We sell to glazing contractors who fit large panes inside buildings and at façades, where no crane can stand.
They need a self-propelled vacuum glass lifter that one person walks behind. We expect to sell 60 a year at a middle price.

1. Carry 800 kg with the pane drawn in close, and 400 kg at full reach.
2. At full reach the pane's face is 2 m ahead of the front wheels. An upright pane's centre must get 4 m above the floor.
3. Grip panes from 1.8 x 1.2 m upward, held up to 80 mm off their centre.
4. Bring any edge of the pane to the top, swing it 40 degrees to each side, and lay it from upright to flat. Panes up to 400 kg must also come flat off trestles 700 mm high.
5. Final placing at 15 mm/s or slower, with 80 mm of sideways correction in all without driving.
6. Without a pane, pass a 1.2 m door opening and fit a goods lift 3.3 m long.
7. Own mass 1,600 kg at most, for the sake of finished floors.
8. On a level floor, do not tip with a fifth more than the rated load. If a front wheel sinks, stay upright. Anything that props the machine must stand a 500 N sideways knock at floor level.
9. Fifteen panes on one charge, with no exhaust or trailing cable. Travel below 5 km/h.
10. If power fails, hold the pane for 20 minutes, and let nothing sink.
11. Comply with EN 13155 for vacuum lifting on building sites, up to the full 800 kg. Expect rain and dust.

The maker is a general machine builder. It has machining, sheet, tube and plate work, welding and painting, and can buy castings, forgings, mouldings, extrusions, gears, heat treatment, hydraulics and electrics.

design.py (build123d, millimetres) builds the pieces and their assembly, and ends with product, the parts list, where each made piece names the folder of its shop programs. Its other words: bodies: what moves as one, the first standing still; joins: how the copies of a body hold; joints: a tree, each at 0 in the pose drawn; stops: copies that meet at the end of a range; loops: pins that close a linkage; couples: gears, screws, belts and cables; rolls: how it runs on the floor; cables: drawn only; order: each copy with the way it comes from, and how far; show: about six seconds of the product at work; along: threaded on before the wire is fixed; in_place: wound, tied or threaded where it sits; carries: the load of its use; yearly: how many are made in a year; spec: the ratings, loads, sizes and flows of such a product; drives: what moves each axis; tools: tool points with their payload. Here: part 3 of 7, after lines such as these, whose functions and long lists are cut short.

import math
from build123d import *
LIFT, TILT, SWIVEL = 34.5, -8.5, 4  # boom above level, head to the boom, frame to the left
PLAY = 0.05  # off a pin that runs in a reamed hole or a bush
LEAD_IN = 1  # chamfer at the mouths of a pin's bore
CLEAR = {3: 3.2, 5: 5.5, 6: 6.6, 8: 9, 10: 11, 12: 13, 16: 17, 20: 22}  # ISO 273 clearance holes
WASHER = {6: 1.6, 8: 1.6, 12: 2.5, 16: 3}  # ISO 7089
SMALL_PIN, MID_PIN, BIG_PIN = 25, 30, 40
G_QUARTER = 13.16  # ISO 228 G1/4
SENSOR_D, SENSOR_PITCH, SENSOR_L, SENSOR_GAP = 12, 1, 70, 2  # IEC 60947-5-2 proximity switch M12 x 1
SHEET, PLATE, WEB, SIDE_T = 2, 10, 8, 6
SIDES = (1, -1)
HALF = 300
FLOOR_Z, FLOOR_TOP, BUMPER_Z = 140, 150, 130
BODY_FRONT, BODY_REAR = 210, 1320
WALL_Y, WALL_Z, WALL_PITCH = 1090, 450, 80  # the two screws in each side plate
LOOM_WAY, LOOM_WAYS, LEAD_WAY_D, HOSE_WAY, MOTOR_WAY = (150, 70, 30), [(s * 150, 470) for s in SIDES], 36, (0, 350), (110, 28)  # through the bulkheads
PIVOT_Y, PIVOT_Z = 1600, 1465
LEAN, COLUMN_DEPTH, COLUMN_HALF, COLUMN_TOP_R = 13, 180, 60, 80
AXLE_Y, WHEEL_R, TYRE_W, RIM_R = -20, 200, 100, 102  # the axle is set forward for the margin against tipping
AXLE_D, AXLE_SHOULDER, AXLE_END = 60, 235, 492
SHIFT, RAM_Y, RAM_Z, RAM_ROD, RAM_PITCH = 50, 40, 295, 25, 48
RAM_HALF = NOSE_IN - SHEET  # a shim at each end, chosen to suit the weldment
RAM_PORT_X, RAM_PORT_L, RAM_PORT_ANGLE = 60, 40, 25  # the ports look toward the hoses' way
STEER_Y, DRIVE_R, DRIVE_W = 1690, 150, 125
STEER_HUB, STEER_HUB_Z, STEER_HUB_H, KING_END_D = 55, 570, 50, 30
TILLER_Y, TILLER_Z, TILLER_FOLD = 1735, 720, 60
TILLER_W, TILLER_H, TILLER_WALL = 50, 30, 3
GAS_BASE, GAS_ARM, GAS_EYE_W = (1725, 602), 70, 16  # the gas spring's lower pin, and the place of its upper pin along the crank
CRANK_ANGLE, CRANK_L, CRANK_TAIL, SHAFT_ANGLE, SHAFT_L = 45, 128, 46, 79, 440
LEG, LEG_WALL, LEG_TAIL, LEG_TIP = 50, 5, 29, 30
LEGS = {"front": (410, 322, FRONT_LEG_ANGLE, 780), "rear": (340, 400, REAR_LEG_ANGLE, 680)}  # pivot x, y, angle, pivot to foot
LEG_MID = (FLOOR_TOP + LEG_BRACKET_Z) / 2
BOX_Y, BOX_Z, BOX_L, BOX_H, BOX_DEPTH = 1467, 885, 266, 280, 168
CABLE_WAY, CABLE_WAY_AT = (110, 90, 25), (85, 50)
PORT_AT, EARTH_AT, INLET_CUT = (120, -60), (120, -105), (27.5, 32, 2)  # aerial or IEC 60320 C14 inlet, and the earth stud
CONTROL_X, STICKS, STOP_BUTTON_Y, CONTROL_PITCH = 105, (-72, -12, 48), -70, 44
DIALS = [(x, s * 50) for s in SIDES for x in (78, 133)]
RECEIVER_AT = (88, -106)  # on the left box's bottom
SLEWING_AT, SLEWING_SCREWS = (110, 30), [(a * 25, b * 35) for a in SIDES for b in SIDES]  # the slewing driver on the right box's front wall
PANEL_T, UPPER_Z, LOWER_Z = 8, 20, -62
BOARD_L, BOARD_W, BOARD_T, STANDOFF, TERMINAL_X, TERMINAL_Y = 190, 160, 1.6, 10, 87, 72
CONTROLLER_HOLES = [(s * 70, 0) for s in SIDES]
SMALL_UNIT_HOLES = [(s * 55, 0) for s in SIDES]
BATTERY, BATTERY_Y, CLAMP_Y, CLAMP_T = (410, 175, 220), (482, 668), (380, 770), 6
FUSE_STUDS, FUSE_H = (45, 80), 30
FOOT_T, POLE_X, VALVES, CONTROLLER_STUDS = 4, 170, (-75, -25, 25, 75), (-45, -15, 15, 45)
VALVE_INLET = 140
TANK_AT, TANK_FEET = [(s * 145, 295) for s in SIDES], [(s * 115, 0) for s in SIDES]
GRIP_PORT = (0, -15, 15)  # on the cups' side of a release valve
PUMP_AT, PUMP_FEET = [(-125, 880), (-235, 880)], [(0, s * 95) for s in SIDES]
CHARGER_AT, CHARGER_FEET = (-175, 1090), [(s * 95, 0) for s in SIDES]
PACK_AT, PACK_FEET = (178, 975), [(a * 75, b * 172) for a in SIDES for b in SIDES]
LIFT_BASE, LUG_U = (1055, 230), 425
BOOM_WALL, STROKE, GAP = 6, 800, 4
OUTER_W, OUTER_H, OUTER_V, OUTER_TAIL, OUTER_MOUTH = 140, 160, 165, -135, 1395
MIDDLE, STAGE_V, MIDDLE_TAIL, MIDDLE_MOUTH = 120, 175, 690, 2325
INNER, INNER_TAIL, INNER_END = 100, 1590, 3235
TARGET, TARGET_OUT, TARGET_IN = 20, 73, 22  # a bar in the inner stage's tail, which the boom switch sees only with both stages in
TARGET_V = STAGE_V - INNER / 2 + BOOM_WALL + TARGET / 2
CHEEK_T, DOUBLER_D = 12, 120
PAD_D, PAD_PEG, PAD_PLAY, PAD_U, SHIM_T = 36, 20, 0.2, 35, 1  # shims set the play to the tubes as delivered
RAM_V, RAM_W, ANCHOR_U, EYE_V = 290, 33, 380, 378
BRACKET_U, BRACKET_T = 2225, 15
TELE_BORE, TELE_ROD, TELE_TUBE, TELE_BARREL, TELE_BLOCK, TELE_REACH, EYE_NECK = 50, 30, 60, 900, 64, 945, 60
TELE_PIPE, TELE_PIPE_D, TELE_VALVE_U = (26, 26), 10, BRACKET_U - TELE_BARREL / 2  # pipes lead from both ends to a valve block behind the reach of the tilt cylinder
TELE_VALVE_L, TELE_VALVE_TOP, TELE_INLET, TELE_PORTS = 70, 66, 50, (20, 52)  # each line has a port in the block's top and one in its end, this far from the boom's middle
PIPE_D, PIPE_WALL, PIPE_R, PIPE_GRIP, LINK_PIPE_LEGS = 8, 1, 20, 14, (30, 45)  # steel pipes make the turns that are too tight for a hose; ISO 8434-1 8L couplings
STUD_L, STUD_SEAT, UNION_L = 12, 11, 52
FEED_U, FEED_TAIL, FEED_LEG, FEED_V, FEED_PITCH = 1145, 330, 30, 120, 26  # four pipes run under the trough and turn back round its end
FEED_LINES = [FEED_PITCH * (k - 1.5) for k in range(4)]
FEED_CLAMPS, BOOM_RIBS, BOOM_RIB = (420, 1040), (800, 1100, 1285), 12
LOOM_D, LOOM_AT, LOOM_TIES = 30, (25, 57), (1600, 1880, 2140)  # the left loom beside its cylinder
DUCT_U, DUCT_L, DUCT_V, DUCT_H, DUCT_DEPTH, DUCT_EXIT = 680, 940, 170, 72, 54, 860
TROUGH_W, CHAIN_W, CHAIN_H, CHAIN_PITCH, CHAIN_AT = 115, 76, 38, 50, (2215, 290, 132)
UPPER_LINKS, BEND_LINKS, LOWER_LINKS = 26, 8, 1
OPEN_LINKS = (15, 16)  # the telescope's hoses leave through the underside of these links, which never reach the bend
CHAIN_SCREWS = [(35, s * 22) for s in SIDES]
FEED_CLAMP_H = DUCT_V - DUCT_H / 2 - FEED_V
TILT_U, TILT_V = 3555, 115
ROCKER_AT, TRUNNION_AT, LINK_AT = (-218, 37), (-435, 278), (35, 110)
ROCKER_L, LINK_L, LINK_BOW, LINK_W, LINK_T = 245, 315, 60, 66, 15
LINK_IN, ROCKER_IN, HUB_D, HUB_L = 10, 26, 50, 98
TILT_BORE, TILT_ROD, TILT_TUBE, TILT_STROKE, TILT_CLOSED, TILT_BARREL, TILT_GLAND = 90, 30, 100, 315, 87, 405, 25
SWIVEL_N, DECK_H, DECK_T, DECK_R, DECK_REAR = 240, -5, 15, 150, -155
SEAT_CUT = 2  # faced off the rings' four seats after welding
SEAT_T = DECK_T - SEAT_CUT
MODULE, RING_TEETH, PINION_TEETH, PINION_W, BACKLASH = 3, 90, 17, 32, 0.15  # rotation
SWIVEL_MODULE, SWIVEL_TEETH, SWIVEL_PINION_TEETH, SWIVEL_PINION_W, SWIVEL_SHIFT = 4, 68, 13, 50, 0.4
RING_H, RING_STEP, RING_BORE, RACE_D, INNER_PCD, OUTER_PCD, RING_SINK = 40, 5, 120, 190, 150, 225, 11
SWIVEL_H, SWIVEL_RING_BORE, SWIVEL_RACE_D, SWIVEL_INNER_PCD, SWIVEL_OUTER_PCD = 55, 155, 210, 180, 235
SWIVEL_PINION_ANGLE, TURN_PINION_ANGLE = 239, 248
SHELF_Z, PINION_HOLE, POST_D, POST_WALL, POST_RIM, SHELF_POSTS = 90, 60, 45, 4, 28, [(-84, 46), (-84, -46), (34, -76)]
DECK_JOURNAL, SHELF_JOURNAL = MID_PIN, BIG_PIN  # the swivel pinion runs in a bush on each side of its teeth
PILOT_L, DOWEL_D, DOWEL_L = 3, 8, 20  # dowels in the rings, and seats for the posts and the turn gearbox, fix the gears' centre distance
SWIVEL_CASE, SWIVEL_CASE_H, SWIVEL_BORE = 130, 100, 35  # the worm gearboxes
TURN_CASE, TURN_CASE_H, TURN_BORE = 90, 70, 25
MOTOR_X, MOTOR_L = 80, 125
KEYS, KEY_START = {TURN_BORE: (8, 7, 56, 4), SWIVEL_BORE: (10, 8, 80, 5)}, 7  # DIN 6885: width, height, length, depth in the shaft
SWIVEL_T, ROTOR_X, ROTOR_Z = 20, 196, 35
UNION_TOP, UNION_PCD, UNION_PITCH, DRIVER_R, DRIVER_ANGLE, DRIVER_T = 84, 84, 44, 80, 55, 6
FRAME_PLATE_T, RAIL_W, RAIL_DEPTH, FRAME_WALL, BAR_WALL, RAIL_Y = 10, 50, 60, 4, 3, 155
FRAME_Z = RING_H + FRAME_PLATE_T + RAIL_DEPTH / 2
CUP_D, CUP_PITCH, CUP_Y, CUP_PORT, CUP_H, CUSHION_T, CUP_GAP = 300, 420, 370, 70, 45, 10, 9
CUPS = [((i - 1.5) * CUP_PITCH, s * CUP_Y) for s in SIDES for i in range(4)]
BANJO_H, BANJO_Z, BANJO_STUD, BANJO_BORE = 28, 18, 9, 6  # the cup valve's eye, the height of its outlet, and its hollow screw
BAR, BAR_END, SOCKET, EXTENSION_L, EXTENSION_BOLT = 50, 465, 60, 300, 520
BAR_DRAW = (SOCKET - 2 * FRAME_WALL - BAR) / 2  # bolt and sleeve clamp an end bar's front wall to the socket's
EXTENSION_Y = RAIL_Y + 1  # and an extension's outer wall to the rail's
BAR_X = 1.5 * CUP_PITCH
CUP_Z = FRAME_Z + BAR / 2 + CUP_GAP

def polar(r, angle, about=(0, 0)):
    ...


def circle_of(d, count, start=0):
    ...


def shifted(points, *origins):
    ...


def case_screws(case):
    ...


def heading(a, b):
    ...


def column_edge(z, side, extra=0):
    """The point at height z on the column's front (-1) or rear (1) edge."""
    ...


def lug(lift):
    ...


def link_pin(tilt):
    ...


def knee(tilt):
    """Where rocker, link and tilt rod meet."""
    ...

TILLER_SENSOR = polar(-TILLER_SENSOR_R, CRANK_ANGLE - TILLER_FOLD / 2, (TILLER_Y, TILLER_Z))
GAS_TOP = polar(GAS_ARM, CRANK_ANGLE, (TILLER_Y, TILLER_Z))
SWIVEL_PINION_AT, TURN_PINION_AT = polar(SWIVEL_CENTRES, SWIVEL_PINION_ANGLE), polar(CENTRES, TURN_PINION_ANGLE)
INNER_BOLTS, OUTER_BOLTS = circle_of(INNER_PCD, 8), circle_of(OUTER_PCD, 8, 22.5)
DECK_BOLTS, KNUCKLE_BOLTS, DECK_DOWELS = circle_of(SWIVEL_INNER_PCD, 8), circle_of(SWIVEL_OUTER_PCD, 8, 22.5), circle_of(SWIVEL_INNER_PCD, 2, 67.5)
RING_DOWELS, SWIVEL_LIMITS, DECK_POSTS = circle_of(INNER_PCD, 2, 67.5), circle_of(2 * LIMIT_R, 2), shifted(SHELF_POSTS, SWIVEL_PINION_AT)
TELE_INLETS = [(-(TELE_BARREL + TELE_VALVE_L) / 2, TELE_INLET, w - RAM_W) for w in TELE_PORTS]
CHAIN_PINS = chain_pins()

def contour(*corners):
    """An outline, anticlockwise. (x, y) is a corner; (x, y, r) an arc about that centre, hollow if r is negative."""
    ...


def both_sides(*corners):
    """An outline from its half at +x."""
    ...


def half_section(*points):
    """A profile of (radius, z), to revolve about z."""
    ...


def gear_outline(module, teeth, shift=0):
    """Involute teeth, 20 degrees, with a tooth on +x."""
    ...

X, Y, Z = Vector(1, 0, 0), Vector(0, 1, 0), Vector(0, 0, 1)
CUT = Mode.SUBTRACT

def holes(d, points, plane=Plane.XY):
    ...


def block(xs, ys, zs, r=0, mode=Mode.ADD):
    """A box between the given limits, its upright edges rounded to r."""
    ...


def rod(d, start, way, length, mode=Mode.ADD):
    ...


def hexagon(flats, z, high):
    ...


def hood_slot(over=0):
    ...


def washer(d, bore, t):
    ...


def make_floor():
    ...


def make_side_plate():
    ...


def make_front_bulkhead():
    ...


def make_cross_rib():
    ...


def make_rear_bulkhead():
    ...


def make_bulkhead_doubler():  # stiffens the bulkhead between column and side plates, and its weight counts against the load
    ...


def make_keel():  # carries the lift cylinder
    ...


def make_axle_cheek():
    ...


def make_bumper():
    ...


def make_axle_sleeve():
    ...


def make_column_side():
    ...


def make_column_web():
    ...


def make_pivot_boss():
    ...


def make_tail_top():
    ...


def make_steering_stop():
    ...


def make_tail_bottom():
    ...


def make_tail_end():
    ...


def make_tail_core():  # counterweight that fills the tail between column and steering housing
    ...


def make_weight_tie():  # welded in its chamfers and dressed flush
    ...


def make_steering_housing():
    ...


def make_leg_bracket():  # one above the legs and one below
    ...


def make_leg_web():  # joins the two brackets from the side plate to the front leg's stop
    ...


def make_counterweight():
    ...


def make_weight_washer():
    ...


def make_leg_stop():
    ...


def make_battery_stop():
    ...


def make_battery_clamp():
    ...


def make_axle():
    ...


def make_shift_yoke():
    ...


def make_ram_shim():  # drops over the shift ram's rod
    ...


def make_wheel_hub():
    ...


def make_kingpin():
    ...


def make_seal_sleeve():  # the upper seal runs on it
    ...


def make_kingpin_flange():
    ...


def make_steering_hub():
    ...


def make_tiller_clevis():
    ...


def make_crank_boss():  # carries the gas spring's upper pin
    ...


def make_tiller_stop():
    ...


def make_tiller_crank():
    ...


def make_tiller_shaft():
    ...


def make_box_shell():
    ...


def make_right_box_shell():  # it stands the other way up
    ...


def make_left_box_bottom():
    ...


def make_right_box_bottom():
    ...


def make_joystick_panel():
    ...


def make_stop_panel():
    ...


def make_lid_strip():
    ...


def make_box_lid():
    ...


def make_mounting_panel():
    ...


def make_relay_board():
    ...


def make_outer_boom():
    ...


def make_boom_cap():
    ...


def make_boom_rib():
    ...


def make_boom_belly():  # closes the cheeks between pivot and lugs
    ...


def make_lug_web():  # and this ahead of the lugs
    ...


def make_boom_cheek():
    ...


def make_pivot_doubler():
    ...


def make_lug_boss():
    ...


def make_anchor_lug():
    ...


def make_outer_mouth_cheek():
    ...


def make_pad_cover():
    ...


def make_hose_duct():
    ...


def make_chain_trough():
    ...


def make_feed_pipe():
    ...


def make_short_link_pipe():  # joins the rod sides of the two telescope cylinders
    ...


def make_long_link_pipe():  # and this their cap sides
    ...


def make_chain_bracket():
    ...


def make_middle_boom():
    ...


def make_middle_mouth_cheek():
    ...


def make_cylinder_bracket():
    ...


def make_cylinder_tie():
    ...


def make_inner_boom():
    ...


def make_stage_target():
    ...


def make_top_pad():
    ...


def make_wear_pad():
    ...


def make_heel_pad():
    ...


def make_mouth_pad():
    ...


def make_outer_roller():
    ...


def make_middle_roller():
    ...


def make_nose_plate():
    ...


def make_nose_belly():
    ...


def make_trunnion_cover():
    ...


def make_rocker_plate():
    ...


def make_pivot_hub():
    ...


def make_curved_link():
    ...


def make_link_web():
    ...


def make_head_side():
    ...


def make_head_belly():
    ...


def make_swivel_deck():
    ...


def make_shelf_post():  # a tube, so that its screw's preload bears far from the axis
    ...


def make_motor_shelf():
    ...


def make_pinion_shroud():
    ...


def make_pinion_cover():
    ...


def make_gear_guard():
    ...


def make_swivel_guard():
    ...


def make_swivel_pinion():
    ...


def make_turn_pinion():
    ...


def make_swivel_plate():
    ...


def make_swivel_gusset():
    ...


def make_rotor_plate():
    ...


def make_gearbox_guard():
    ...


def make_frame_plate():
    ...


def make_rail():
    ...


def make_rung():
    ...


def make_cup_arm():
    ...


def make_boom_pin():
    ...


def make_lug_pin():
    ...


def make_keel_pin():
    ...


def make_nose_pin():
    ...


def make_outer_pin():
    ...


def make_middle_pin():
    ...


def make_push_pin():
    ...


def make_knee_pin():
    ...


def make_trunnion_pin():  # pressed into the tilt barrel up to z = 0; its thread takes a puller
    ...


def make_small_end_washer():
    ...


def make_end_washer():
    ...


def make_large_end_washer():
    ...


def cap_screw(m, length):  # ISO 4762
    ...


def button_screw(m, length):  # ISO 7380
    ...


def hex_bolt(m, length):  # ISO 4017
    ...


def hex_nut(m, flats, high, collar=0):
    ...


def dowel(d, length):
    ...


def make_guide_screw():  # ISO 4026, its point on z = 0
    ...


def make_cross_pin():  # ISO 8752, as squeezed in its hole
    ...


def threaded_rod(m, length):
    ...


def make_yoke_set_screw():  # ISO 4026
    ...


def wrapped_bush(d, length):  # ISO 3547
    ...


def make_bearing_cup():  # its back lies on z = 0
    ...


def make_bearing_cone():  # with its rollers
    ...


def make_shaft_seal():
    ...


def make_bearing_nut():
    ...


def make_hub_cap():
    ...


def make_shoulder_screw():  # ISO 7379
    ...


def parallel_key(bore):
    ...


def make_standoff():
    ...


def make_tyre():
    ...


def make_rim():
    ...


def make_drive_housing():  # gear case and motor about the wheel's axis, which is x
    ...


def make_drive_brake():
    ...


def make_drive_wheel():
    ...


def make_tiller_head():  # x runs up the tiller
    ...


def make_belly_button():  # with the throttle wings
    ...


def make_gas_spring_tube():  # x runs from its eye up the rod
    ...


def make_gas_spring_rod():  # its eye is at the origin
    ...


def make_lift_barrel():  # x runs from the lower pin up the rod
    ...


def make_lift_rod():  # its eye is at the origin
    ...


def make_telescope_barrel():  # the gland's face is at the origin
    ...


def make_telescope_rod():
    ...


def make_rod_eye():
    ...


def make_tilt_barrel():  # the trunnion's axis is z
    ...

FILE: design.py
def make_tilt_rod():  # its eye is at the origin
    with BuildPart() as part:
        reach = TILT_CLOSED + TILT_STROKE + TILT_GLAND
        extrude(contour((0, 0, 26), (-36, 16), (-36, -16)), LINK_IN - 0.5, both=True)
        rod(TILT_ROD, (-36, 0, 0), -X, reach - 36)
        rod(TILT_BORE - 0.1, (-reach, 0, 0), -X, 50)
        holes(SMALL_PIN, [(0, 0)])
    return part.part


def make_shift_barrel():
    with BuildPart() as part:
        rod(58, (-RAM_HALF, 0, 0), X, 2 * RAM_HALF)
        for s in SIDES:
            block(sorted((s * RAM_HALF, s * (RAM_HALF - 40))), (-34, 34), (-30, 30))
            rod(22, (s * RAM_PORT_X, 0, 0), Vector(0, *polar(1, RAM_PORT_ANGLE)), RAM_PORT_L)  # ports
            for y in SIDES:
                rod(8, (s * RAM_HALF, y * RAM_PITCH / 2, 0), -s * X, 18, CUT)
        rod(50, (-SHIFT - 20, 0, 0), X, 2 * SHIFT + 40, CUT)
        holes(RAM_ROD + 0.1, [(0, 0)], Plane.YZ)
    return part.part


def make_shift_rod():
    with BuildPart() as part:
        rod(RAM_ROD, (-AXLE_SHOULDER, 0, 0), X, 2 * AXLE_SHOULDER)
        rod(49.9, (-20, 0, 0), X, 40)
        for s in SIDES:
            rod(10, (s * AXLE_SHOULDER, 0, 0), -s * X, 20, CUT)
    return part.part


def make_power_pack():
    with BuildPart() as part:
        block((-95, 95), (-185, 185), (0, FOOT_T), 8)
        block((-102, 102), (-155, 155), (FOOT_T, 200), 20)  # tank
        block((-85, 45), (-140, -10), (200, 260), 6)  # pump and relief valve
        rod(120, (-20, -75, 260), Z, 200)  # motor
        rod(45, (-40, 90, 200), Z, 30)  # filler
        for s in SIDES:
            rod(8, (-20, -75 + s * 30, 460), Z, 15)
        holes(CLEAR[8], PACK_FEET)
    return part.part


def make_valve_bank():  # z points away from the wall
    with BuildPart() as part:
        block((-VALVE_INLET, 100), (-45, 45), (0, 60), 3)
        rod(36, (20 - VALVE_INLET, 0, 60), Z, 55)  # the fast valve, which bypasses the creep flow control
        for x in VALVES:
            block((x - 22, x + 22), (-35, 35), (60, 105), 3)
            rod(38, (x, -85, 83), Y, 170)  # solenoids
        for s in SIDES:
            rod(8, (s * WALL_PITCH / 2, 0, 0), Z, 14, CUT)
    return part.part


def make_stud_coupling():  # ISO 8434-1
    with BuildPart() as part:
        rod(G_QUARTER, (0, 0, -STUD_L), Z, STUD_L + STUD_SEAT)
        hexagon(19, 0, 7)
        hexagon(17, STUD_SEAT - 1, PIPE_GRIP + 1)
        rod(PIPE_D, (0, 0, STUD_SEAT), Z, PIPE_GRIP, CUT)
        holes(PIPE_D - 2 * PIPE_WALL, [(0, 0)])
    return part.part


def make_hose_union():  # ISO 8434-1; the pipe ends at z = 0
    with BuildPart() as part:
        rod(12, (0, 0, 0), Z, UNION_L)
        for flats, z, high in ((17, -PIPE_GRIP, 15), (14, 4, 7), (17, 14, 15)):
            hexagon(flats, z, high)
        rod(15, (0, 0, UNION_L), -Z, 21)  # ferrule
        rod(PIPE_D, (0, 0, 0), -Z, PIPE_GRIP, CUT)
        holes(PIPE_D - 2 * PIPE_WALL, [(0, 0)])
    return part.part


def make_port_plug():  # DIN 910
    with BuildPart() as part:
        rod(G_QUARTER, (0, 0, 0), -Z, STUD_L)
        rod(18, (0, 0, 0), Z, 3)
        hexagon(13, 3, 6)
    return part.part


def make_pipe_clamp():  # one half; the pipes lie along x on z = 0
    with BuildPart() as part:
        half = FEED_LINES[-1] + 10
        block((-15, 15), (-half, half), (0.3, FEED_CLAMP_H), 2)
        holes(PIPE_D, [(w, 0) for w in FEED_LINES], Plane.YZ)
        holes(CLEAR[6], [(0, 0)])
    return part.part


def chain_links(first, last, end):
    """The links between two of the chain's pins, and the bracket at the pin that ends it."""
    with BuildPart() as part:
        r, half = CHAIN_H / 2, CHAIN_W / 2
        x, z = CHAIN_PINS[end]
        block((x - 10, x + 55), (-half, half), (z - r, z - r + 3))
        holes(CLEAR[6], shifted(CHAIN_SCREWS, (x, 0)), Plane.XY.offset(z - r))
        for k in range(first, last):
            out = half - 4 * (k % 2)
            with Locations(Plane.XZ.location * Pos(*CHAIN_PINS[k]) * Rot(0, 0, heading(*CHAIN_PINS[k:k + 2]))):
                sides = [Solid.extrude(Pos(0, 0, s * out) * contour((0, 0, r - 0.5), (CHAIN_PITCH, 0, r - 0.5)).face(), Z * -s * 3.5) for s in SIDES]
                pins = [Solid.make_cylinder(5, 8 if k > first else 4, Plane((0, 0, s * (half + 1)), z_dir=-s * Z)) for s in SIDES]
                bars = [Solid.make_box(10, 2, 2 * out - 2, Plane((CHAIN_PITCH / 2 - 5, y, 1 - out))) for y in (1 - r, r - 3) if y < 0 or k not in OPEN_LINKS]
                add(sides + pins + bars)
    return part.part


def make_drag_chain():
    return chain_links(0, UPPER_LINKS + BEND_LINKS, 0)


def make_chain_end():  # the same chain's fixed end, which always lies in the trough
    return chain_links(UPPER_LINKS + BEND_LINKS, len(CHAIN_PINS) - 1, -1)


def make_loom_tie():  # round a telescope barrel, its pipe and the loom
    with BuildPart() as part:
        with BuildSketch(Plane.YZ):
            for over, mode in ((1.5, Mode.ADD), (0, CUT)):
                add(contour((0, 0, TELE_TUBE / 2 + over), (*LOOM_AT, LOOM_D / 2 + over)), mode=mode)
        extrude(amount=6, both=True)
    return part.part


# Bought: wrist drives and vacuum parts

def raceway(d, high):
    return [(d / 2, high / 2 - 6), (d / 2 + 6, high / 2), (d / 2, high / 2 + 6)]


def ring_inner(bore, race, high, bolts, dowels):
    with BuildPart() as part:
        d, top = race - 0.1, high - RING_STEP
        revolve(half_section((bore / 2, 0), (d / 2, 0), *raceway(d, high), (d / 2, top), (bore / 2, top)))
        with Locations(*[(x, y, top) for x, y in bolts]):
            CounterBoreHole(CLEAR[10] / 2, 9, RING_SINK)
        for x, y in dowels:
            rod(DOWEL_D + PLAY, (x, y, 0), Z, DOWEL_L / 2 + 2, CUT)
    return part.part


def ring_gear(module, teeth, race, high, bolts):
    with BuildPart() as part:
        extrude(Pos(0, 0, RING_STEP) * gear_outline(module, teeth), high - RING_STEP, Z)
        revolve(half_section((0, 0), (race / 2, 0), *raceway(race, high), (race / 2, high), (0, high)), mode=CUT)
        with Locations(*[(x, y, high) for x, y in bolts]):
            Hole(5, 22)
    return part.part


def worm_gearbox(case, high, bore, m, seat=0):  # without a seat it centres itself on the shaft that it drives
    with BuildPart() as part:
        half, r = case / 2, bore / 2 + 7.55
        block((-half, half), (-half, half), (0, high), 8)
        block((half - 5, MOTOR_X + 35), (-35, 35), (6, high), 8)  # first stage
        if seat:
            pilot = (seat - 0.03) / 2
            revolve(half_section((0, -PILOT_L), (pilot - 0.5, -PILOT_L), (pilot, 0.5 - PILOT_L), (pilot, 0), (0, 0)))
        revolve(half_section((0, -PILOT_L), (r, -PILOT_L), (r, 19.9), (32, 19.9), (32, 50.1), (r, 50.1), (r, high), (0, high)), mode=CUT)
        holes(CLEAR[m], case_screws(case))
    return part.part


def make_slewing_motor():
    with BuildPart() as part:
        revolve(half_section((0, 0), (33, 0), (33, MOTOR_L - 12), (28, MOTOR_L - 6), (12, MOTOR_L - 6), (12, MOTOR_L), (0, MOTOR_L)))
    return part.part


def gearbox_output(high, bore):
    with BuildPart() as part:
        r, out = bore / 2, bore / 2 + 7.5
        revolve(half_section((r + LEAD_IN, 0), (out, 0), (out, 20), (31, 20), (31, 50), (out, 50), (out, high), (r, high), (r, LEAD_IN)))
        block((0, r + 3.3), (-KEYS[bore][0] / 2, KEYS[bore][0] / 2), (0, high), mode=CUT)
    return part.part


def make_union_stem():
    with BuildPart() as part:
        revolve(half_section((0, -25), (18, -25), (18, 0), (50, 0), (50, 6), (20, 6), (20, 20), (15, 20), (15, 70), (18, 70), (18, 75), (0, 75)))
        holes(CLEAR[6], circle_of(UNION_PCD, 3))
    return part.part


def make_union_body():
    with BuildPart() as part:
        revolve(half_section((15.05, 20.1), (32, 20.1), (32, UNION_TOP), (0, UNION_TOP), (0, 75.1), (18.1, 75.1), (18.1, 69.9), (15.05, 69.9)))
        for x, y in circle_of(UNION_PITCH, 2):
            rod(6, (x, y, UNION_TOP), -Z, 13, CUT)
    return part.part


def make_cup_back():
    with BuildPart() as part:
        revolve(half_section((0, 0), (25, 0), (28, 15), (90, 15), (95, 19), (95, 25), (0, 25)))
        for a in (45, 135):  # ribs
            extrude(Rot(0, 0, a) * half_section((-88, 16), (-24, 3), (24, 3), (88, 16)), 3, both=True)
        for x, y in circle_of(160, 6, 30):
            rod(10, (x, y, 15), -Z, 3)  # heads of the screws that hold the pad
        rod(16, (0, 0, 0), Z, 22, CUT)
        holes(G_QUARTER, [(CUP_PORT, 0)])
    return part.part


def make_cup_pad():
    with BuildPart() as part:
        r = CUP_D / 2
        with BuildSketch(Plane.XZ):
            with BuildLine():
                Polyline((r, CUP_H - 3), (r, CUP_H), (r - 8, CUP_H), (r - 30, CUP_H - 6), (r - 48, CUP_H - 6), (r - 50, CUP_H - 8), (0, CUP_H - 8), (0, 25), (98, 25))
                RadiusArc((98, 25), (r, CUP_H - 3), -110)
            make_face()
        revolve()
        holes(12, [(CUP_PORT, 0)])
    return part.part


def make_cup_valve():  # its outlet points along x, and it stands still while its banjo screw is driven
    with BuildPart() as part:
        block((-10, 10), (-10, 10), (0, BANJO_H), 3)
        rod(18, (0, 0, BANJO_Z), X, 60)
        block((24, 56), (-4, 4), (26, 38), 2)  # handle
        holes(G_QUARTER + 0.2, [(0, 0)])
        rod(17, (0, 0, BANJO_Z - 6), Z, 12, CUT)  # gallery
        rod(BANJO_BORE, (0, 0, BANJO_Z), X, 60, CUT)
    return part.part


def make_banjo_screw():
    with BuildPart() as part:
        hexagon(17, BANJO_H, 6)
        rod(G_QUARTER, (0, 0, BANJO_H), -Z, BANJO_H + BANJO_STUD)
        rod(BANJO_BORE + 1, (0, 0, -BANJO_STUD), Z, BANJO_STUD + BANJO_Z + 4, CUT)
        holes(BANJO_BORE, [(0, BANJO_Z)], Plane.YZ)
    return part.part


def make_vacuum_pump():
    with BuildPart() as part:
        block((-35, 35), (-107, 107), (0, FOOT_T), 6)
        rod(70, (0, -20, 38), Y, 100)
        block((-42, 42), (-80, -20), (FOOT_T, 105), 8)
        rod(G_QUARTER, (0, -50, 105), -Z, 12, CUT)
        holes(CLEAR[8], PUMP_FEET)
    return part.part


def make_vacuum_filter():
    with BuildPart() as part:
        r = G_QUARTER / 2
        revolve(half_section((0, -9), (r, -9), (r, 0), (22, 0), (22, 14), (19, 14), (19, 50), (8, 56), (8, 65), (0, 65)))
    return part.part


def make_tube_bushing():
    with BuildPart() as part:
        revolve(half_section((5, -6), (6.5, -6), (7, -5), (7, 0), (9, 0), (9, 1.5), (6, 1.5), (5, 0.5)))
    return part.part


def make_vacuum_tank():
    with BuildPart() as part:
        block((-127, 127), (-25, 25), (0, FOOT_T), 6)
        revolve(Pos(0, 0, 62) * contour((-100, 0), (100, 0), (70, 30, 30), (-70, 30, 30)), Axis((0, 0, 62), X))
        rod(26, (0, 0, 115), Z, 17)
        rod(G_QUARTER, (0, 0, 132), -Z, 12, CUT)
        holes(CLEAR[8], TANK_FEET)
    return part.part


def make_release_valve():
    with BuildPart() as part:
        rod(G_QUARTER, (0, 0, 0), -Z, 9)
        block((-25, 25), (-15, 15), (0, 30), 3)
        block((-14, 14), (-14, 14), (30, 65), 5)
        rod(G_QUARTER, GRIP_PORT, Y, 12, CUT)
    return part.part


def make_grip_switch():
    with BuildPart() as part:
        r = G_QUARTER / 2
        revolve(half_section((0, -9), (r, -9), (r, 0), (13, 0), (13, 32), (8, 38), (0, 38)))
    return part.part


# Bought: electrics

def make_battery():
    with BuildPart() as part:
        length, wide, high = BATTERY
        block((-length / 2, length / 2), (-wide / 2, wide / 2), (0, high), 8)
        for s in SIDES:
            rod(18, (s * POLE_X, 0, high), Z, 12)
            rod(8, (s * POLE_X, 0, high + 12), -Z, 15, CUT)
    return part.part


def make_charger():
    with BuildPart() as part:
        block((-107, 107), (-55, 55), (0, FOOT_T), 6)
        block((-80, 80), (-65, 65), (FOOT_T, 70), 5)
        with Locations((0, 0, 70)):
            with GridLocations(0, 14, 1, 8):
                Box(160, 7, 20, mode=CUT)  # fins
        holes(CLEAR[8], CHARGER_FEET)
    return part.part


def make_pump_contactor():
    with BuildPart() as part:
        block((-52, 52), (-25, 25), (0, 14), 5)
        block((-28, 28), (-30, 45), (14, 60), 6)
        for s in SIDES:
            rod(8, (s * 15, 45, 38), Y, 15)
            rod(8, (s * WALL_PITCH / 2, 0, 0), Z, 14, CUT)
    return part.part


def grommet_strip(opening, t):  # it grips the cut edge of a plate that lies on z = 0
    with BuildPart() as part:
        for over, depth, mode in ((4, -2, Mode.ADD), (0.04, t + 2, Mode.ADD), (-2, -2, CUT), (-2, t + 2, CUT)):
            with BuildSketch():
                add(opening)
                offset(amount=over)
            extrude(amount=depth, mode=mode)
    return part.part


def make_slot_trim():  # its lips clamp the sheet's edge, and the upper one keeps the water that runs off the hood out of the slot
    with BuildPart() as part:
        extrude(Pos(0, 0, 0.04) * hood_slot(6), 2, -Z)
        extrude(hood_slot(), SHEET, Z)
        extrude(Pos(0, 0, SHEET - 0.04) * hood_slot(6), 8, Z)
        extrude(hood_slot(-4), 12, both=True, mode=CUT)
    return part.part


def make_terminal_fuse():
    with BuildPart() as part:
        block((-14, 14), (-14, 96), (0, FOOT_T), 4)
        for y in FUSE_STUDS:
            block((-13, 13), (y - 13, y + 13), (FOOT_T, FUSE_H), 3)
        holes(CLEAR[8], [(0, 0)])
    return part.part


def make_mains_inlet():  # IEC 60320 C14
    with BuildPart() as part:
        x, y = (size / 2 - 0.2 for size in INLET_CUT[:2])
        block((-15.5, 15.5), (-18, 18), (0, 3), 2)
        block((-x, x), (-y, y), (-24, 0), 2.3)
        extrude(Pos(0, 5, 3) * both_sides((12.3, -8.3), (12.3, 3.3), (7.3, 8.3)), 16.5, -Z, mode=CUT)
        for a, b in ((-7, 3), (7, 3), (0, 7)):  # pins and tabs
            block((a - 1, a + 1), (b - 2, b + 2), (-14, 1.5))
            block((a - 0.4, a + 0.4), (b - 3.15, b + 3.15), (-32, -24))
        for s in SIDES:  # snaps
            extrude(half_section((s * (x - 0.3), -2.1), (s * (x + 1.2), -2.1), (s * (x - 0.3), -9)), 4, both=True)
    return part.part


def make_inlet_boot():  # at its free size; stretched over the inlet's back, it covers the live tabs
    with BuildPart() as part:
        x, y = (size / 2 - 1 for size in INLET_CUT[:2])
        block((-x - 2.5, x + 2.5), (-y - 2.5, y + 2.5), (-50, -10), 4.8)
        rod(15, (0, 0, -50), -Z, 12)
        block((-x, x), (-y, y), (-48.5, -10), 2.3, CUT)
        holes(12, [(0, 0)])
    return part.part


def ring_terminal(m, t):
    with BuildPart() as part:
        extrude(contour((0, 0, m), (3 * m, 0, m / 2)), t, Z)
        holes(m + 0.3, [(0, 0)])
    return part.part


def make_aerial():
    with BuildPart() as part:
        revolve(half_section((0, -12), (11, -12), (11, 0), (23, 0), (21, 12), (0, 14)))
    return part.part


def make_traction_controller():
    with BuildPart() as part:
        block((-78, 78), (-48, 48), (0, FOOT_T), 5)
        block((-62, 62), (-46, 46), (FOOT_T, 45), 6)
        for x in CONTROLLER_STUDS:
            rod(8, (x, -30, 45), Z, 10)
        holes(CLEAR[5], CONTROLLER_HOLES)
    return part.part


def make_slewing_driver():  # the box's wall is its heat sink
    with BuildPart() as part:
        block((-38, 38), (-46, 46), (0, 12), 4)
        block((-34, 34), (-26, 42), (12, 26), 3)
        block((-34, 34), (-42, -29), (12, 24), 1)  # plug-in terminals
        for x, y in SLEWING_SCREWS:
            rod(5, (x, y, 0), Z, 10, CUT)
    return part.part


def make_fuse_holder():
    with BuildPart() as part:
        block((-63, 63), (-16, 16), (0, FOOT_T), 4)
        block((-45, 45), (-16, 16), (FOOT_T, 32), 4)
        holes(CLEAR[5], SMALL_UNIT_HOLES)
    return part.part


def make_radio_receiver():
    with BuildPart() as part:
        block((-63, 63), (-20, 20), (0, 10), 4)
        block((-47, 47), (-22, 22), (FOOT_T, 38), 5)
        holes(5, SMALL_UNIT_HOLES)
    return part.part


def make_joystick():
    with BuildPart() as part:
        block((-28, 28), (-22, 22), (-50, 0), 4)
        revolve(half_section((0, 0), (15, 0), (15, 22), (11, 32), (5, 44), (4, 60), (7, 80), (6, 88), (0, 90)))
        for s in SIDES:
            rod(5, (s * CONTROL_PITCH / 2, 0, 0), -Z, 12, CUT)
    return part.part


def make_stop_switch():
    with BuildPart() as part:
        block((-30, 30), (-32, 32), (-65, 0), 5)
        rod(12, (0, 0, 0), Z, 14)
        rod(8, (0, 0, 14), Z, 12)
        for s in SIDES:
            rod(5, (s * CONTROL_PITCH / 2, 0, 0), -Z, 12, CUT)
    return part.part


def make_stop_knob():
    with BuildPart() as part:
        revolve(Plane.XZ * contour((4, 0), (11, 0), (11, 22), (24, 24), (17, 33, 7), (0, 42), (0, 14), (4, 14)))
    return part.part


def make_key_switch():
    with BuildPart() as part:
        revolve(half_section((0, -40), (11, -40), (11, 0), (15, 0), (14, 12), (0, 12)))
        block((-12, 12), (-2, 2), (12, 40), 1)
    return part.part


def make_release_button():
    with BuildPart() as part:
        revolve(half_section((0, -40), (11, -40), (11, 0), (15, 0), (15, 14), (12, 14), (12, 10), (0, 10)))
    return part.part


def make_grip_button():
    with BuildPart() as part:
        revolve(half_section((0, -40), (11, -40), (11, 0), (15, 0), (14, 8), (11, 8), (11, 11), (0, 11)))
    return part.part


def make_vacuum_gauge():
    with BuildPart() as part:
        revolve(half_section((0, -25), (11, -25), (11, 0), (26, 0), (26, 24), (23, 24), (23, 22), (0, 22)))
    return part.part


def make_panel_lamp():
    with BuildPart() as part:
        revolve(half_section((0, -40), (11, -40), (11, 0), (15, 0), (15, 5), (13, 5), (12, 13), (0, 14)))
    return part.part


def make_alarm():
    with BuildPart() as part:
        add(make_panel_lamp())
        for x, y in circle_of(12, 6):
            rod(2.5, (x, y, 14), -Z, 5, CUT)  # sound holes
    return part.part


def make_proximity_switch():  # its sensing face lies on z = 0
    return threaded_rod(SENSOR_D, SENSOR_L)


# Places

def facing(point, way):
    return Plane(point, z_dir=way).location


def pair(inside, t):
    """Two plates of thickness t, their inner faces this far to each side of the middle."""
    return Pos(0, 0, inside), Pos(0, 0, -inside - t)


def outward(half, at=(0, 0)):
    """Two places this far to each side of the middle, with z pointing out."""
    return Pos(*at, half), Pos(*at, -half) * FLIP


def inward(half, at=(0, 0)):
    return [place * FLIP for place in outward(half, at)]


def spot(place, *point):
    return list((place * Pos(*point or (0, 0, 0))).position)


def way(place, direction=Z):
    return list((place * Pos(direction)).position - place.position)


FLIP = Rot(180, 0, 0)
SIDE = Plane.YZ.location  # a side view: y, z, and thickness along x
CROSS = Plane.XZ.location  # a front view: x, z, and thickness forward
COLUMN = Pos(0, PIVOT_Y, PIVOT_Z) * Rot(-LEAN, 0, 0)
AXLE = SIDE * Pos(AXLE_Y, WHEEL_R)
HUBS = [AXLE * place for place in outward(0)]
KING = Pos(0, STEER_Y, 0)
CRANK = SIDE * Pos(TILLER_Y, TILLER_Z) * Rot(0, 0, CRANK_ANGLE)
SHAFT = CRANK * Pos(CRANK_L, 0) * Rot(0, 0, SHAFT_ANGLE - CRANK_ANGLE)

CLEVIS_FACES = outward(STEER_HUB / 2 + WEB)
GAS_SPRING = SIDE * CLEVIS_FACES[0] * Pos(*GAS_BASE, GAS_EYE_W / 2) * Rot(0, 0, heading(GAS_BASE, GAS_TOP))
TILLER_SWITCH = SIDE * Pos(*TILLER_SENSOR, -TILLER_W / 2 - SENSOR_GAP)
LEG_NAMES = [f"{side} {end}" for end in LEGS for side in ("left", "right")]
LEG_ROOTS = [Pos(s * x, y, FLOOR_TOP + LEG / 2) * Rot(0, 0, 90 - s * (90 - angle)) for x, y, angle, _ in LEGS.values() for s in SIDES]
LEG_ENDS = [root * Pos(leg[3], 0) for root, leg in zip(LEG_ROOTS, [leg for leg in LEGS.values() for _ in SIDES])]
LEG_PINS = [root * Pos(0, 0, LEG_MID - FLOOR_TOP - LEG / 2) * FLIP for root in LEG_ROOTS]
FEET = [end * Pos(0, 0, -FLOOR_TOP - LEG / 2) for end in LEG_ENDS]
BOXES = [Pos(COLUMN_HALF, BOX_Y, BOX_Z), Pos(-COLUMN_HALF, BOX_Y, BOX_Z) * Rot(0, 180, 0)]
BACKS = [Plane((s * COLUMN_HALF, BOX_Y, BOX_Z), x_dir=s * Y, z_dir=s * X).location for s in SIDES]
LEFT_PANEL, RIGHT_PANEL = (back * Pos(0, 0, SHEET + PANEL_T) for back in BACKS)
BOARD = LEFT_PANEL * Pos(0, 0, STANDOFF)
RECEIVER = BOXES[0] * Pos(*RECEIVER_AT, SHEET - BOX_H / 2)
SLEWING = Plane((-COLUMN_HALF - SLEWING_AT[0], BOX_Y - BOX_L / 2 + SHEET, BOX_Z + SLEWING_AT[1]), x_dir=-X, z_dir=Y).location
STICK_SEATS = [Pos(COLUMN_HALF + CONTROL_X, BOX_Y + y, BOX_Z + BOX_H / 2 - SHEET) for y in STICKS]
STOP_SEAT = Pos(-COLUMN_HALF - CONTROL_X, BOX_Y + STOP_BUTTON_Y, BOX_Z + BOX_H / 2 - SHEET)
DIAL_SEATS = [facing((s * (COLUMN_HALF + x), BOX_Y + BOX_L / 2, BOX_Z + z), Y) for s in SIDES for x, z in DIALS]
AERIAL_SEAT, INLET_SEAT, EARTH_SEAT = (Pos(s * (COLUMN_HALF + x), BOX_Y + y, BOX_Z - BOX_H / 2) for s, (x, y) in ((1, PORT_AT), (-1, PORT_AT), (-1, EARTH_AT)))
FRONT_WALL, REAR_WALL = Pos(0, BODY_FRONT + PLATE, 0) * CROSS, Pos(0, *column_edge(FLOOR_TOP, -1)) * Rot(-LEAN, 0, 0) * CROSS
POLE_Z = FLOOR_TOP + BATTERY[2] + 12
PLUS, MINUS, *LINK_POLES = ((-s * POLE_X, y, POLE_Z) for s in SIDES for y in BATTERY_Y)
LEFT_WALL, RIGHT_WALL = (Plane((s * (HALF - SIDE_T), WALL_Y, WALL_Z), x_dir=-s * Y, z_dir=-s * X).location for s in SIDES)

AHEAD = Plane((0, 0, 0), x_dir=-Y, z_dir=-X).location  # forward, up, and to the right
BOOM = Pos(0, PIVOT_Y, PIVOT_Z) * AHEAD * Rot(0, 0, LIFT)
LIFT_RAM = Pos(0, *LIFT_BASE) * AHEAD * Rot(0, 0, 180 - heading(LIFT_BASE, lug(LIFT)))
MIDDLE_STAGE, INNER_STAGE = BOOM * Pos(MIDDLE_TAIL, STAGE_V), BOOM * Pos(INNER_TAIL, STAGE_V)
BOOM_SWITCH = BOOM * Pos(INNER_TAIL - 2 * STROKE - TARGET_OUT - SENSOR_GAP, TARGET_V) * SIDE
TELE_RAMS = [BOOM * Pos(BRACKET_U - TELE_BARREL, RAM_V, -RAM_W) * Rot(0, 180, 0), BOOM * Pos(BRACKET_U, RAM_V, RAM_W)]
DUCT, TROUGH = BOOM * Pos(DUCT_U, DUCT_V, -OUTER_W / 2) * Rot(0, 180, 0), BOOM * Pos(DUCT_U, DUCT_V, OUTER_W / 2)
CHAIN = BOOM * Pos(*CHAIN_AT) * Rot(-90, 0, 0)
FEEDS = [BOOM * Pos(FEED_U, FEED_V + PIPE_R, CHAIN_AT[2] + w) for w in FEED_LINES]
FEED_ENDS = [feed * facing(end, -X) for end in ((FEED_TAIL - FEED_U, -PIPE_R, 0), (-FEED_LEG, PIPE_R, 0)) for feed in FEEDS]
FEED_SEATS = [BOOM * Pos(u, FEED_V, CHAIN_AT[2]) * Rot(-90, 0, 0) for u in FEED_CLAMPS]
LINK_PIPES = [BOOM * Plane((TELE_VALVE_U, RAM_V + TELE_VALVE_TOP + STUD_SEAT + leg, 0), x_dir=Y, z_dir=X).location for leg in LINK_PIPE_LEGS]
TELE_FEEDS = [TELE_RAMS[1] * facing(p, -X) for p in TELE_INLETS]
NOSE = BOOM * Pos(TILT_U, TILT_V)
KNEE = knee(TILT)
LIFT_LENGTH, TILT_LENGTH = math.dist(LIFT_BASE, lug(LIFT)), math.dist(TRUNNION_AT, KNEE)
ROCKER = NOSE * Pos(*ROCKER_AT) * Rot(0, 0, heading(ROCKER_AT, KNEE))
LINK = NOSE * Pos(*KNEE) * Rot(0, 0, heading(KNEE, link_pin(TILT)))
TILT_RAM = NOSE * Pos(*TRUNNION_AT) * Rot(0, 0, heading(TRUNNION_AT, KNEE))
HEAD = NOSE * Rot(0, 0, TILT)
DECK = HEAD * Pos(SWIVEL_N, DECK_H - SEAT_CUT) * Rot(-90, 0, 0)
KNUCKLE = DECK * Rot(0, 0, SWIVEL)
ROTOR = KNUCKLE * Pos(ROTOR_X, 0, ROTOR_Z) * SIDE  # to the left, up, and toward the pane
SWIVEL_DRIVE, TURN_DRIVE = DECK * Pos(*SWIVEL_PINION_AT, SHELF_Z + DECK_T), ROTOR * Pos(*TURN_PINION_AT, -SEAT_T)
GEARBOXES = [SWIVEL_DRIVE * Rot(0, 0, 180), TURN_DRIVE * FLIP]
MOTORS = [gearbox * Pos(MOTOR_X, 0, high) for gearbox, high in zip(GEARBOXES, (SWIVEL_CASE_H, TURN_CASE_H))]
PINIONS = [SWIVEL_DRIVE * Rot(0, 0, SWIVEL_PINION_ANGLE + (SWIVEL_PINION_ANGLE - SWIVEL) * SWIVEL_TEETH / SWIVEL_PINION_TEETH), TURN_DRIVE * Rot(0, 0, TURN_PINION_ANGLE) * FLIP]
FRAME = ROTOR * Pos(0, 0, FRAME_Z)
FRAME_ENDS = [FRAME, FRAME * Rot(0, 0, 180)]
RAIL_BOLTS = [end * Pos(EXTENSION_BOLT, s * (RAIL_Y + RAIL_W / 2)) * Rot(-s * 90, 0, 0) for end in FRAME_ENDS for s in SIDES]
SOCKET_BOLTS = [end * Pos(BAR_X, s * EXTENSION_Y, SOCKET / 2 - BAR_DRAW) for end in FRAME_ENDS for s in SIDES]
DRIVER = ROTOR * Rot(0, 0, DRIVER_ANGLE)
CUP_SEATS = [ROTOR * Pos(x, y, CUP_Z) * Rot(0, 0, 180 * (x > 0)) for x, y in CUPS]
CUP_VALVES = [ROTOR * Pos(x - math.copysign(CUP_PORT, x), y, CUP_Z + 15) * Rot(0, 0, -math.copysign(90, y)) * FLIP for x, y in CUPS]


if __name__ == "__main__":
    floor = make_floor()
    column_side = make_column_side()
    column_web = make_column_web()
    tail_end = make_tail_end()
    tail_core = make_tail_core()
    pivot_boss = make_pivot_boss()
    weight_tie = make_weight_tie()
    tail_top = make_tail_top()
    tail_bottom = make_tail_bottom()
    steering_housing = make_steering_housing()
    steering_stop = make_steering_stop()
    rear_bulkhead = make_rear_bulkhead()
    bulkhead_doubler = make_bulkhead_doubler()
    keel = make_keel()
    battery_stop = make_battery_stop()
    front_bulkhead = make_front_bulkhead()
    side_plate = make_side_plate()
    axle_cheek = make_axle_cheek()
    axle_sleeve = make_axle_sleeve()
    bumper = make_bumper()
    leg_bracket = make_leg_bracket()
    leg_web = make_leg_web()
    cross_rib = make_cross_rib()
    leg_stop = make_leg_stop()
    axle_bush = wrapped_bush(AXLE_D, 40)
    boom_bush = wrapped_bush(BIG_PIN, 40)
    loom_grommet = grommet_strip(RectangleRounded(*LOOM_WAY), WEB)
    lead_grommet = grommet_strip(Circle(LEAD_WAY_D / 2), PLATE)
    axle = make_axle()
    shift_barrel = make_shift_barrel()
    shift_rod = make_shift_rod()
    ram_shim = make_ram_shim()
    button_screw_m8x30 = button_screw(8, 30)
    shift_yoke = make_shift_yoke()
    bolt_m10x35 = hex_bolt(10, 35)
    yoke_set_screw = make_yoke_set_screw()
    wheel_hub = make_wheel_hub()
    bearing_cup = make_bearing_cup()
    bearing_cone = make_bearing_cone()
    shaft_seal = make_shaft_seal()
    rim = make_rim()
    tyre = make_tyre()
    bolt_m10x20 = hex_bolt(10, 20)
    bearing_nut = make_bearing_nut()
    hub_cap = make_hub_cap()
    kingpin = make_kingpin()
    seal_sleeve = make_seal_sleeve()
    kingpin_flange = make_kingpin_flange()
    drive_housing = make_drive_housing()
    drive_brake = make_drive_brake()
    drive_wheel = make_drive_wheel()
    bolt_m10x30 = hex_bolt(10, 30)
    steering_hub = make_steering_hub()
    tiller_clevis = make_tiller_clevis()
    tiller_stop = make_tiller_stop()
    cross_pin = make_cross_pin()
    tiller_crank = make_tiller_crank()
    tiller_shaft = make_tiller_shaft()
    tiller_head = make_tiller_head()
    belly_button = make_belly_button()
    button_screw_m8x20 = button_screw(8, 20)
    tiller_spacer = washer(20, CLEAR[12], TILLER_W - 2 * TILLER_WALL)
    friction_washer = washer(24, CLEAR[12], 2.5)
    cap_screw_m12x90 = cap_screw(12, 90)
    crank_boss = make_crank_boss()
    gas_spring_tube = make_gas_spring_tube()
    gas_spring_rod = make_gas_spring_rod()
    shoulder_screw = make_shoulder_screw()
    proximity_switch = make_proximity_switch()
    sensor_nut = hex_nut(SENSOR_D, 17, 4)
    washer_m12 = washer(24, CLEAR[12], WASHER[12])
    lock_nut_m12 = hex_nut(12, 18, 10.8, 3.6)
    lift_barrel = make_lift_barrel()
    lift_rod = make_lift_rod()
    keel_pin = make_keel_pin()
    end_washer = make_end_washer()
    vacuum_tank = make_vacuum_tank()
    release_valve = make_release_valve()
    grip_switch = make_grip_switch()
    vacuum_pump = make_vacuum_pump()
    vacuum_filter = make_vacuum_filter()
    charger = make_charger()
    power_pack = make_power_pack()
    cap_screw_m8x16 = cap_screw(8, 16)
    battery = make_battery()
    clamp_rod = threaded_rod(8, 250)
    battery_clamp = make_battery_clamp()
    lock_nut_m8 = hex_nut(8, 13, 6.8, 2.4)
    terminal_fuse = make_terminal_fuse()
    battery_lug = ring_terminal(8, 2)
    cap_screw_m8x12 = cap_screw(8, 12)
    pump_contactor = make_pump_contactor()
    valve_bank = make_valve_bank()
    button_screw_m8x16 = button_screw(8, 16)
    counterweight = make_counterweight()
    weight_washer = make_weight_washer()
    bolt_m20x300 = hex_bolt(20, 300)
    box_shell = make_box_shell()
    right_box_shell = make_right_box_shell()
    lid_strip = make_lid_strip()
    left_box_bottom = make_left_box_bottom()
    joystick_panel = make_joystick_panel()
    joystick = make_joystick()
    button_screw_m5x10 = button_screw(5, 10)
    release_button = make_release_button()
    grip_button = make_grip_button()
    grip_lamp = make_panel_lamp()
    alarm = make_alarm()
    key_switch = make_key_switch()
    panel_nut = hex_nut(22, 26, 3)
    edge_grommet = grommet_strip(RectangleRounded(*CABLE_WAY), SHEET)
    mounting_panel = make_mounting_panel()
    washer_m8 = washer(16, 8.4, WASHER[8])
    cap_screw_m8x20 = cap_screw(8, 20)
    right_box_bottom = make_right_box_bottom()
    stop_panel = make_stop_panel()
    stop_switch = make_stop_switch()
    stop_knob = make_stop_knob()
    vacuum_gauge = make_vacuum_gauge()
    standoff = make_standoff()
    relay_board = make_relay_board()
    cap_screw_m3x6 = cap_screw(3, 6)
    radio_receiver = make_radio_receiver()
    fuse_holder = make_fuse_holder()
    traction_controller = make_traction_controller()
    slewing_driver = make_slewing_driver()
    aerial = make_aerial()
    mains_inlet = make_mains_inlet()
    inlet_boot = make_inlet_boot()
    button_screw_m5x12 = button_screw(5, 12)
    earth_tag = ring_terminal(5, 0.8)
    lock_nut_m5 = hex_nut(5, 8, 4.7, 1.5)
    box_lid = make_box_lid()
    outer_boom = make_outer_boom()
    boom_cap = make_boom_cap()
    boom_rib = make_boom_rib()
    boom_belly = make_boom_belly()
    lug_web = make_lug_web()
    boom_cheek = make_boom_cheek()
    pivot_doubler = make_pivot_doubler()
    lug_boss = make_lug_boss()
    anchor_lug = make_anchor_lug()
    outer_mouth_cheek = make_outer_mouth_cheek()
    boom_pin = make_boom_pin()
    large_end_washer = make_large_end_washer()
    button_screw_m10x20 = button_screw(10, 20)
    lug_pin = make_lug_pin()
    middle_boom = make_middle_boom()
    cylinder_bracket = make_cylinder_bracket()
    middle_mouth_cheek = make_middle_mouth_cheek()
    chain_bracket = make_chain_bracket()
    top_pad = make_top_pad()
    pad_shim = washer(28, PAD_PEG + 0.1, SHIM_T)
    wear_pad = make_wear_pad()
    heel_pad = make_heel_pad()
    mouth_pad = make_mouth_pad()
    mouth_shim = washer(35, 25, SHIM_T)
    pad_cover = make_pad_cover()
    cap_screw_m6x12 = cap_screw(6, 12)
    outer_roller = make_outer_roller()
    roller_bush = wrapped_bush(SMALL_PIN, 25)
    outer_pin = make_outer_pin()
    small_end_washer = make_small_end_washer()
    inner_boom = make_inner_boom()
    stage_target = make_stage_target()
    nose_plate = make_nose_plate()
    nose_belly = make_nose_belly()
    trunnion_bush = wrapped_bush(MID_PIN, CHEEK_T)
    middle_roller = make_middle_roller()
    middle_pin = make_middle_pin()
    guide_screw = make_guide_screw()
    jam_nut = hex_nut(12, 18, 6)
    telescope_barrel = make_telescope_barrel()
    telescope_rod = make_telescope_rod()
    cap_screw_m8x30 = cap_screw(8, 30)
    cylinder_tie = make_cylinder_tie()
    rod_eye = make_rod_eye()
    push_pin = make_push_pin()
    duct_spacer = washer(10, 6.4, DUCT_DEPTH - SHEET)
    hose_duct = make_hose_duct()
    button_screw_m6x60 = button_screw(6, 60)
    chain_trough = make_chain_trough()
    button_screw_m6x8 = button_screw(6, 8)
    drag_chain = make_drag_chain()
    chain_end = make_chain_end()
    button_screw_m6x16 = button_screw(6, 16)
    lock_nut_m6 = hex_nut(6, 10, 5.2, 1.8)
    loom_tie = make_loom_tie()
    feed_pipe = make_feed_pipe()
    hose_union = make_hose_union()
    pipe_clamp = make_pipe_clamp()
    button_screw_m6x40 = button_screw(6, 40)
    washer_m6 = washer(18, 6.4, WASHER[6])
    stud_coupling = make_stud_coupling()
    port_plug = make_port_plug()
    short_link_pipe = make_short_link_pipe()
    long_link_pipe = make_long_link_pipe()
    button_screw_m6x12 = button_screw(6, 12)
    tilt_barrel = make_tilt_barrel()
    tilt_rod = make_tilt_rod()
    trunnion_pin = make_trunnion_pin()
    trunnion_cover = make_trunnion_cover()
    pivot_hub = make_pivot_hub()
    rocker_plate = make_rocker_plate()
    hub_bush = wrapped_bush(MID_PIN, 30)
    nose_pin = make_nose_pin()
    curved_link = make_curved_link()
    link_web = make_link_web()
    link_bush = wrapped_bush(SMALL_PIN, LINK_T)
    head_side = make_head_side()
    head_belly = make_head_belly()
    swivel_deck = make_swivel_deck()
    gear_guard = make_gear_guard()
    knee_pin = make_knee_pin()
    swivel_guard = make_swivel_guard()
    deck_bush = wrapped_bush(DECK_JOURNAL, DECK_T)
    shelf_bush = wrapped_bush(SHELF_JOURNAL, DECK_T)
    swivel_ring_inner = ring_inner(SWIVEL_RING_BORE, SWIVEL_RACE_D, SWIVEL_H, DECK_BOLTS, DECK_DOWELS)
    swivel_ring_gear = ring_gear(SWIVEL_MODULE, SWIVEL_TEETH, SWIVEL_RACE_D, SWIVEL_H, KNUCKLE_BOLTS)
    cap_screw_m10x50 = cap_screw(10, 50)
    slewing_ring_inner = ring_inner(RING_BORE, RACE_D, RING_H, INNER_BOLTS, RING_DOWELS)
    slewing_ring_gear = ring_gear(MODULE, RING_TEETH, RACE_D, RING_H, OUTER_BOLTS)
    cap_screw_m10x35 = cap_screw(10, 35)
    swivel_plate = make_swivel_plate()
    rotor_plate = make_rotor_plate()
    swivel_gusset = make_swivel_gusset()
    gearbox_guard = make_gearbox_guard()
    turn_pinion = make_turn_pinion()
    key = parallel_key(TURN_BORE)
    swivel_key = parallel_key(SWIVEL_BORE)
    ring_dowel = dowel(DOWEL_D + 0.02, DOWEL_L)
    turn_gearbox = worm_gearbox(TURN_CASE, TURN_CASE_H, TURN_BORE, 6, PINION_HOLE)
    turn_motor = make_slewing_motor()
    turn_output = gearbox_output(TURN_CASE_H, TURN_BORE)
    cap_screw_m6x80 = cap_screw(6, 80)
    union_stem = make_union_stem()
    union_body = make_union_body()
    cap_screw_m6x16 = cap_screw(6, 16)
    shelf_post = make_shelf_post()
    motor_shelf = make_motor_shelf()
    pinion_shroud = make_pinion_shroud()
    pinion_cover = make_pinion_cover()
    cap_screw_m12x120 = cap_screw(12, 120)
    swivel_pinion = make_swivel_pinion()
    swivel_gearbox = worm_gearbox(SWIVEL_CASE, SWIVEL_CASE_H, SWIVEL_BORE, 8)
    swivel_motor = make_slewing_motor()
    swivel_output = gearbox_output(SWIVEL_CASE_H, SWIVEL_BORE)
    cap_screw_m8x110 = cap_screw(8, 110)
    rail = make_rail()
    rung = make_rung()
    cup_arm = make_cup_arm()
    frame_plate = make_frame_plate()
    tube_bushing = make_tube_bushing()
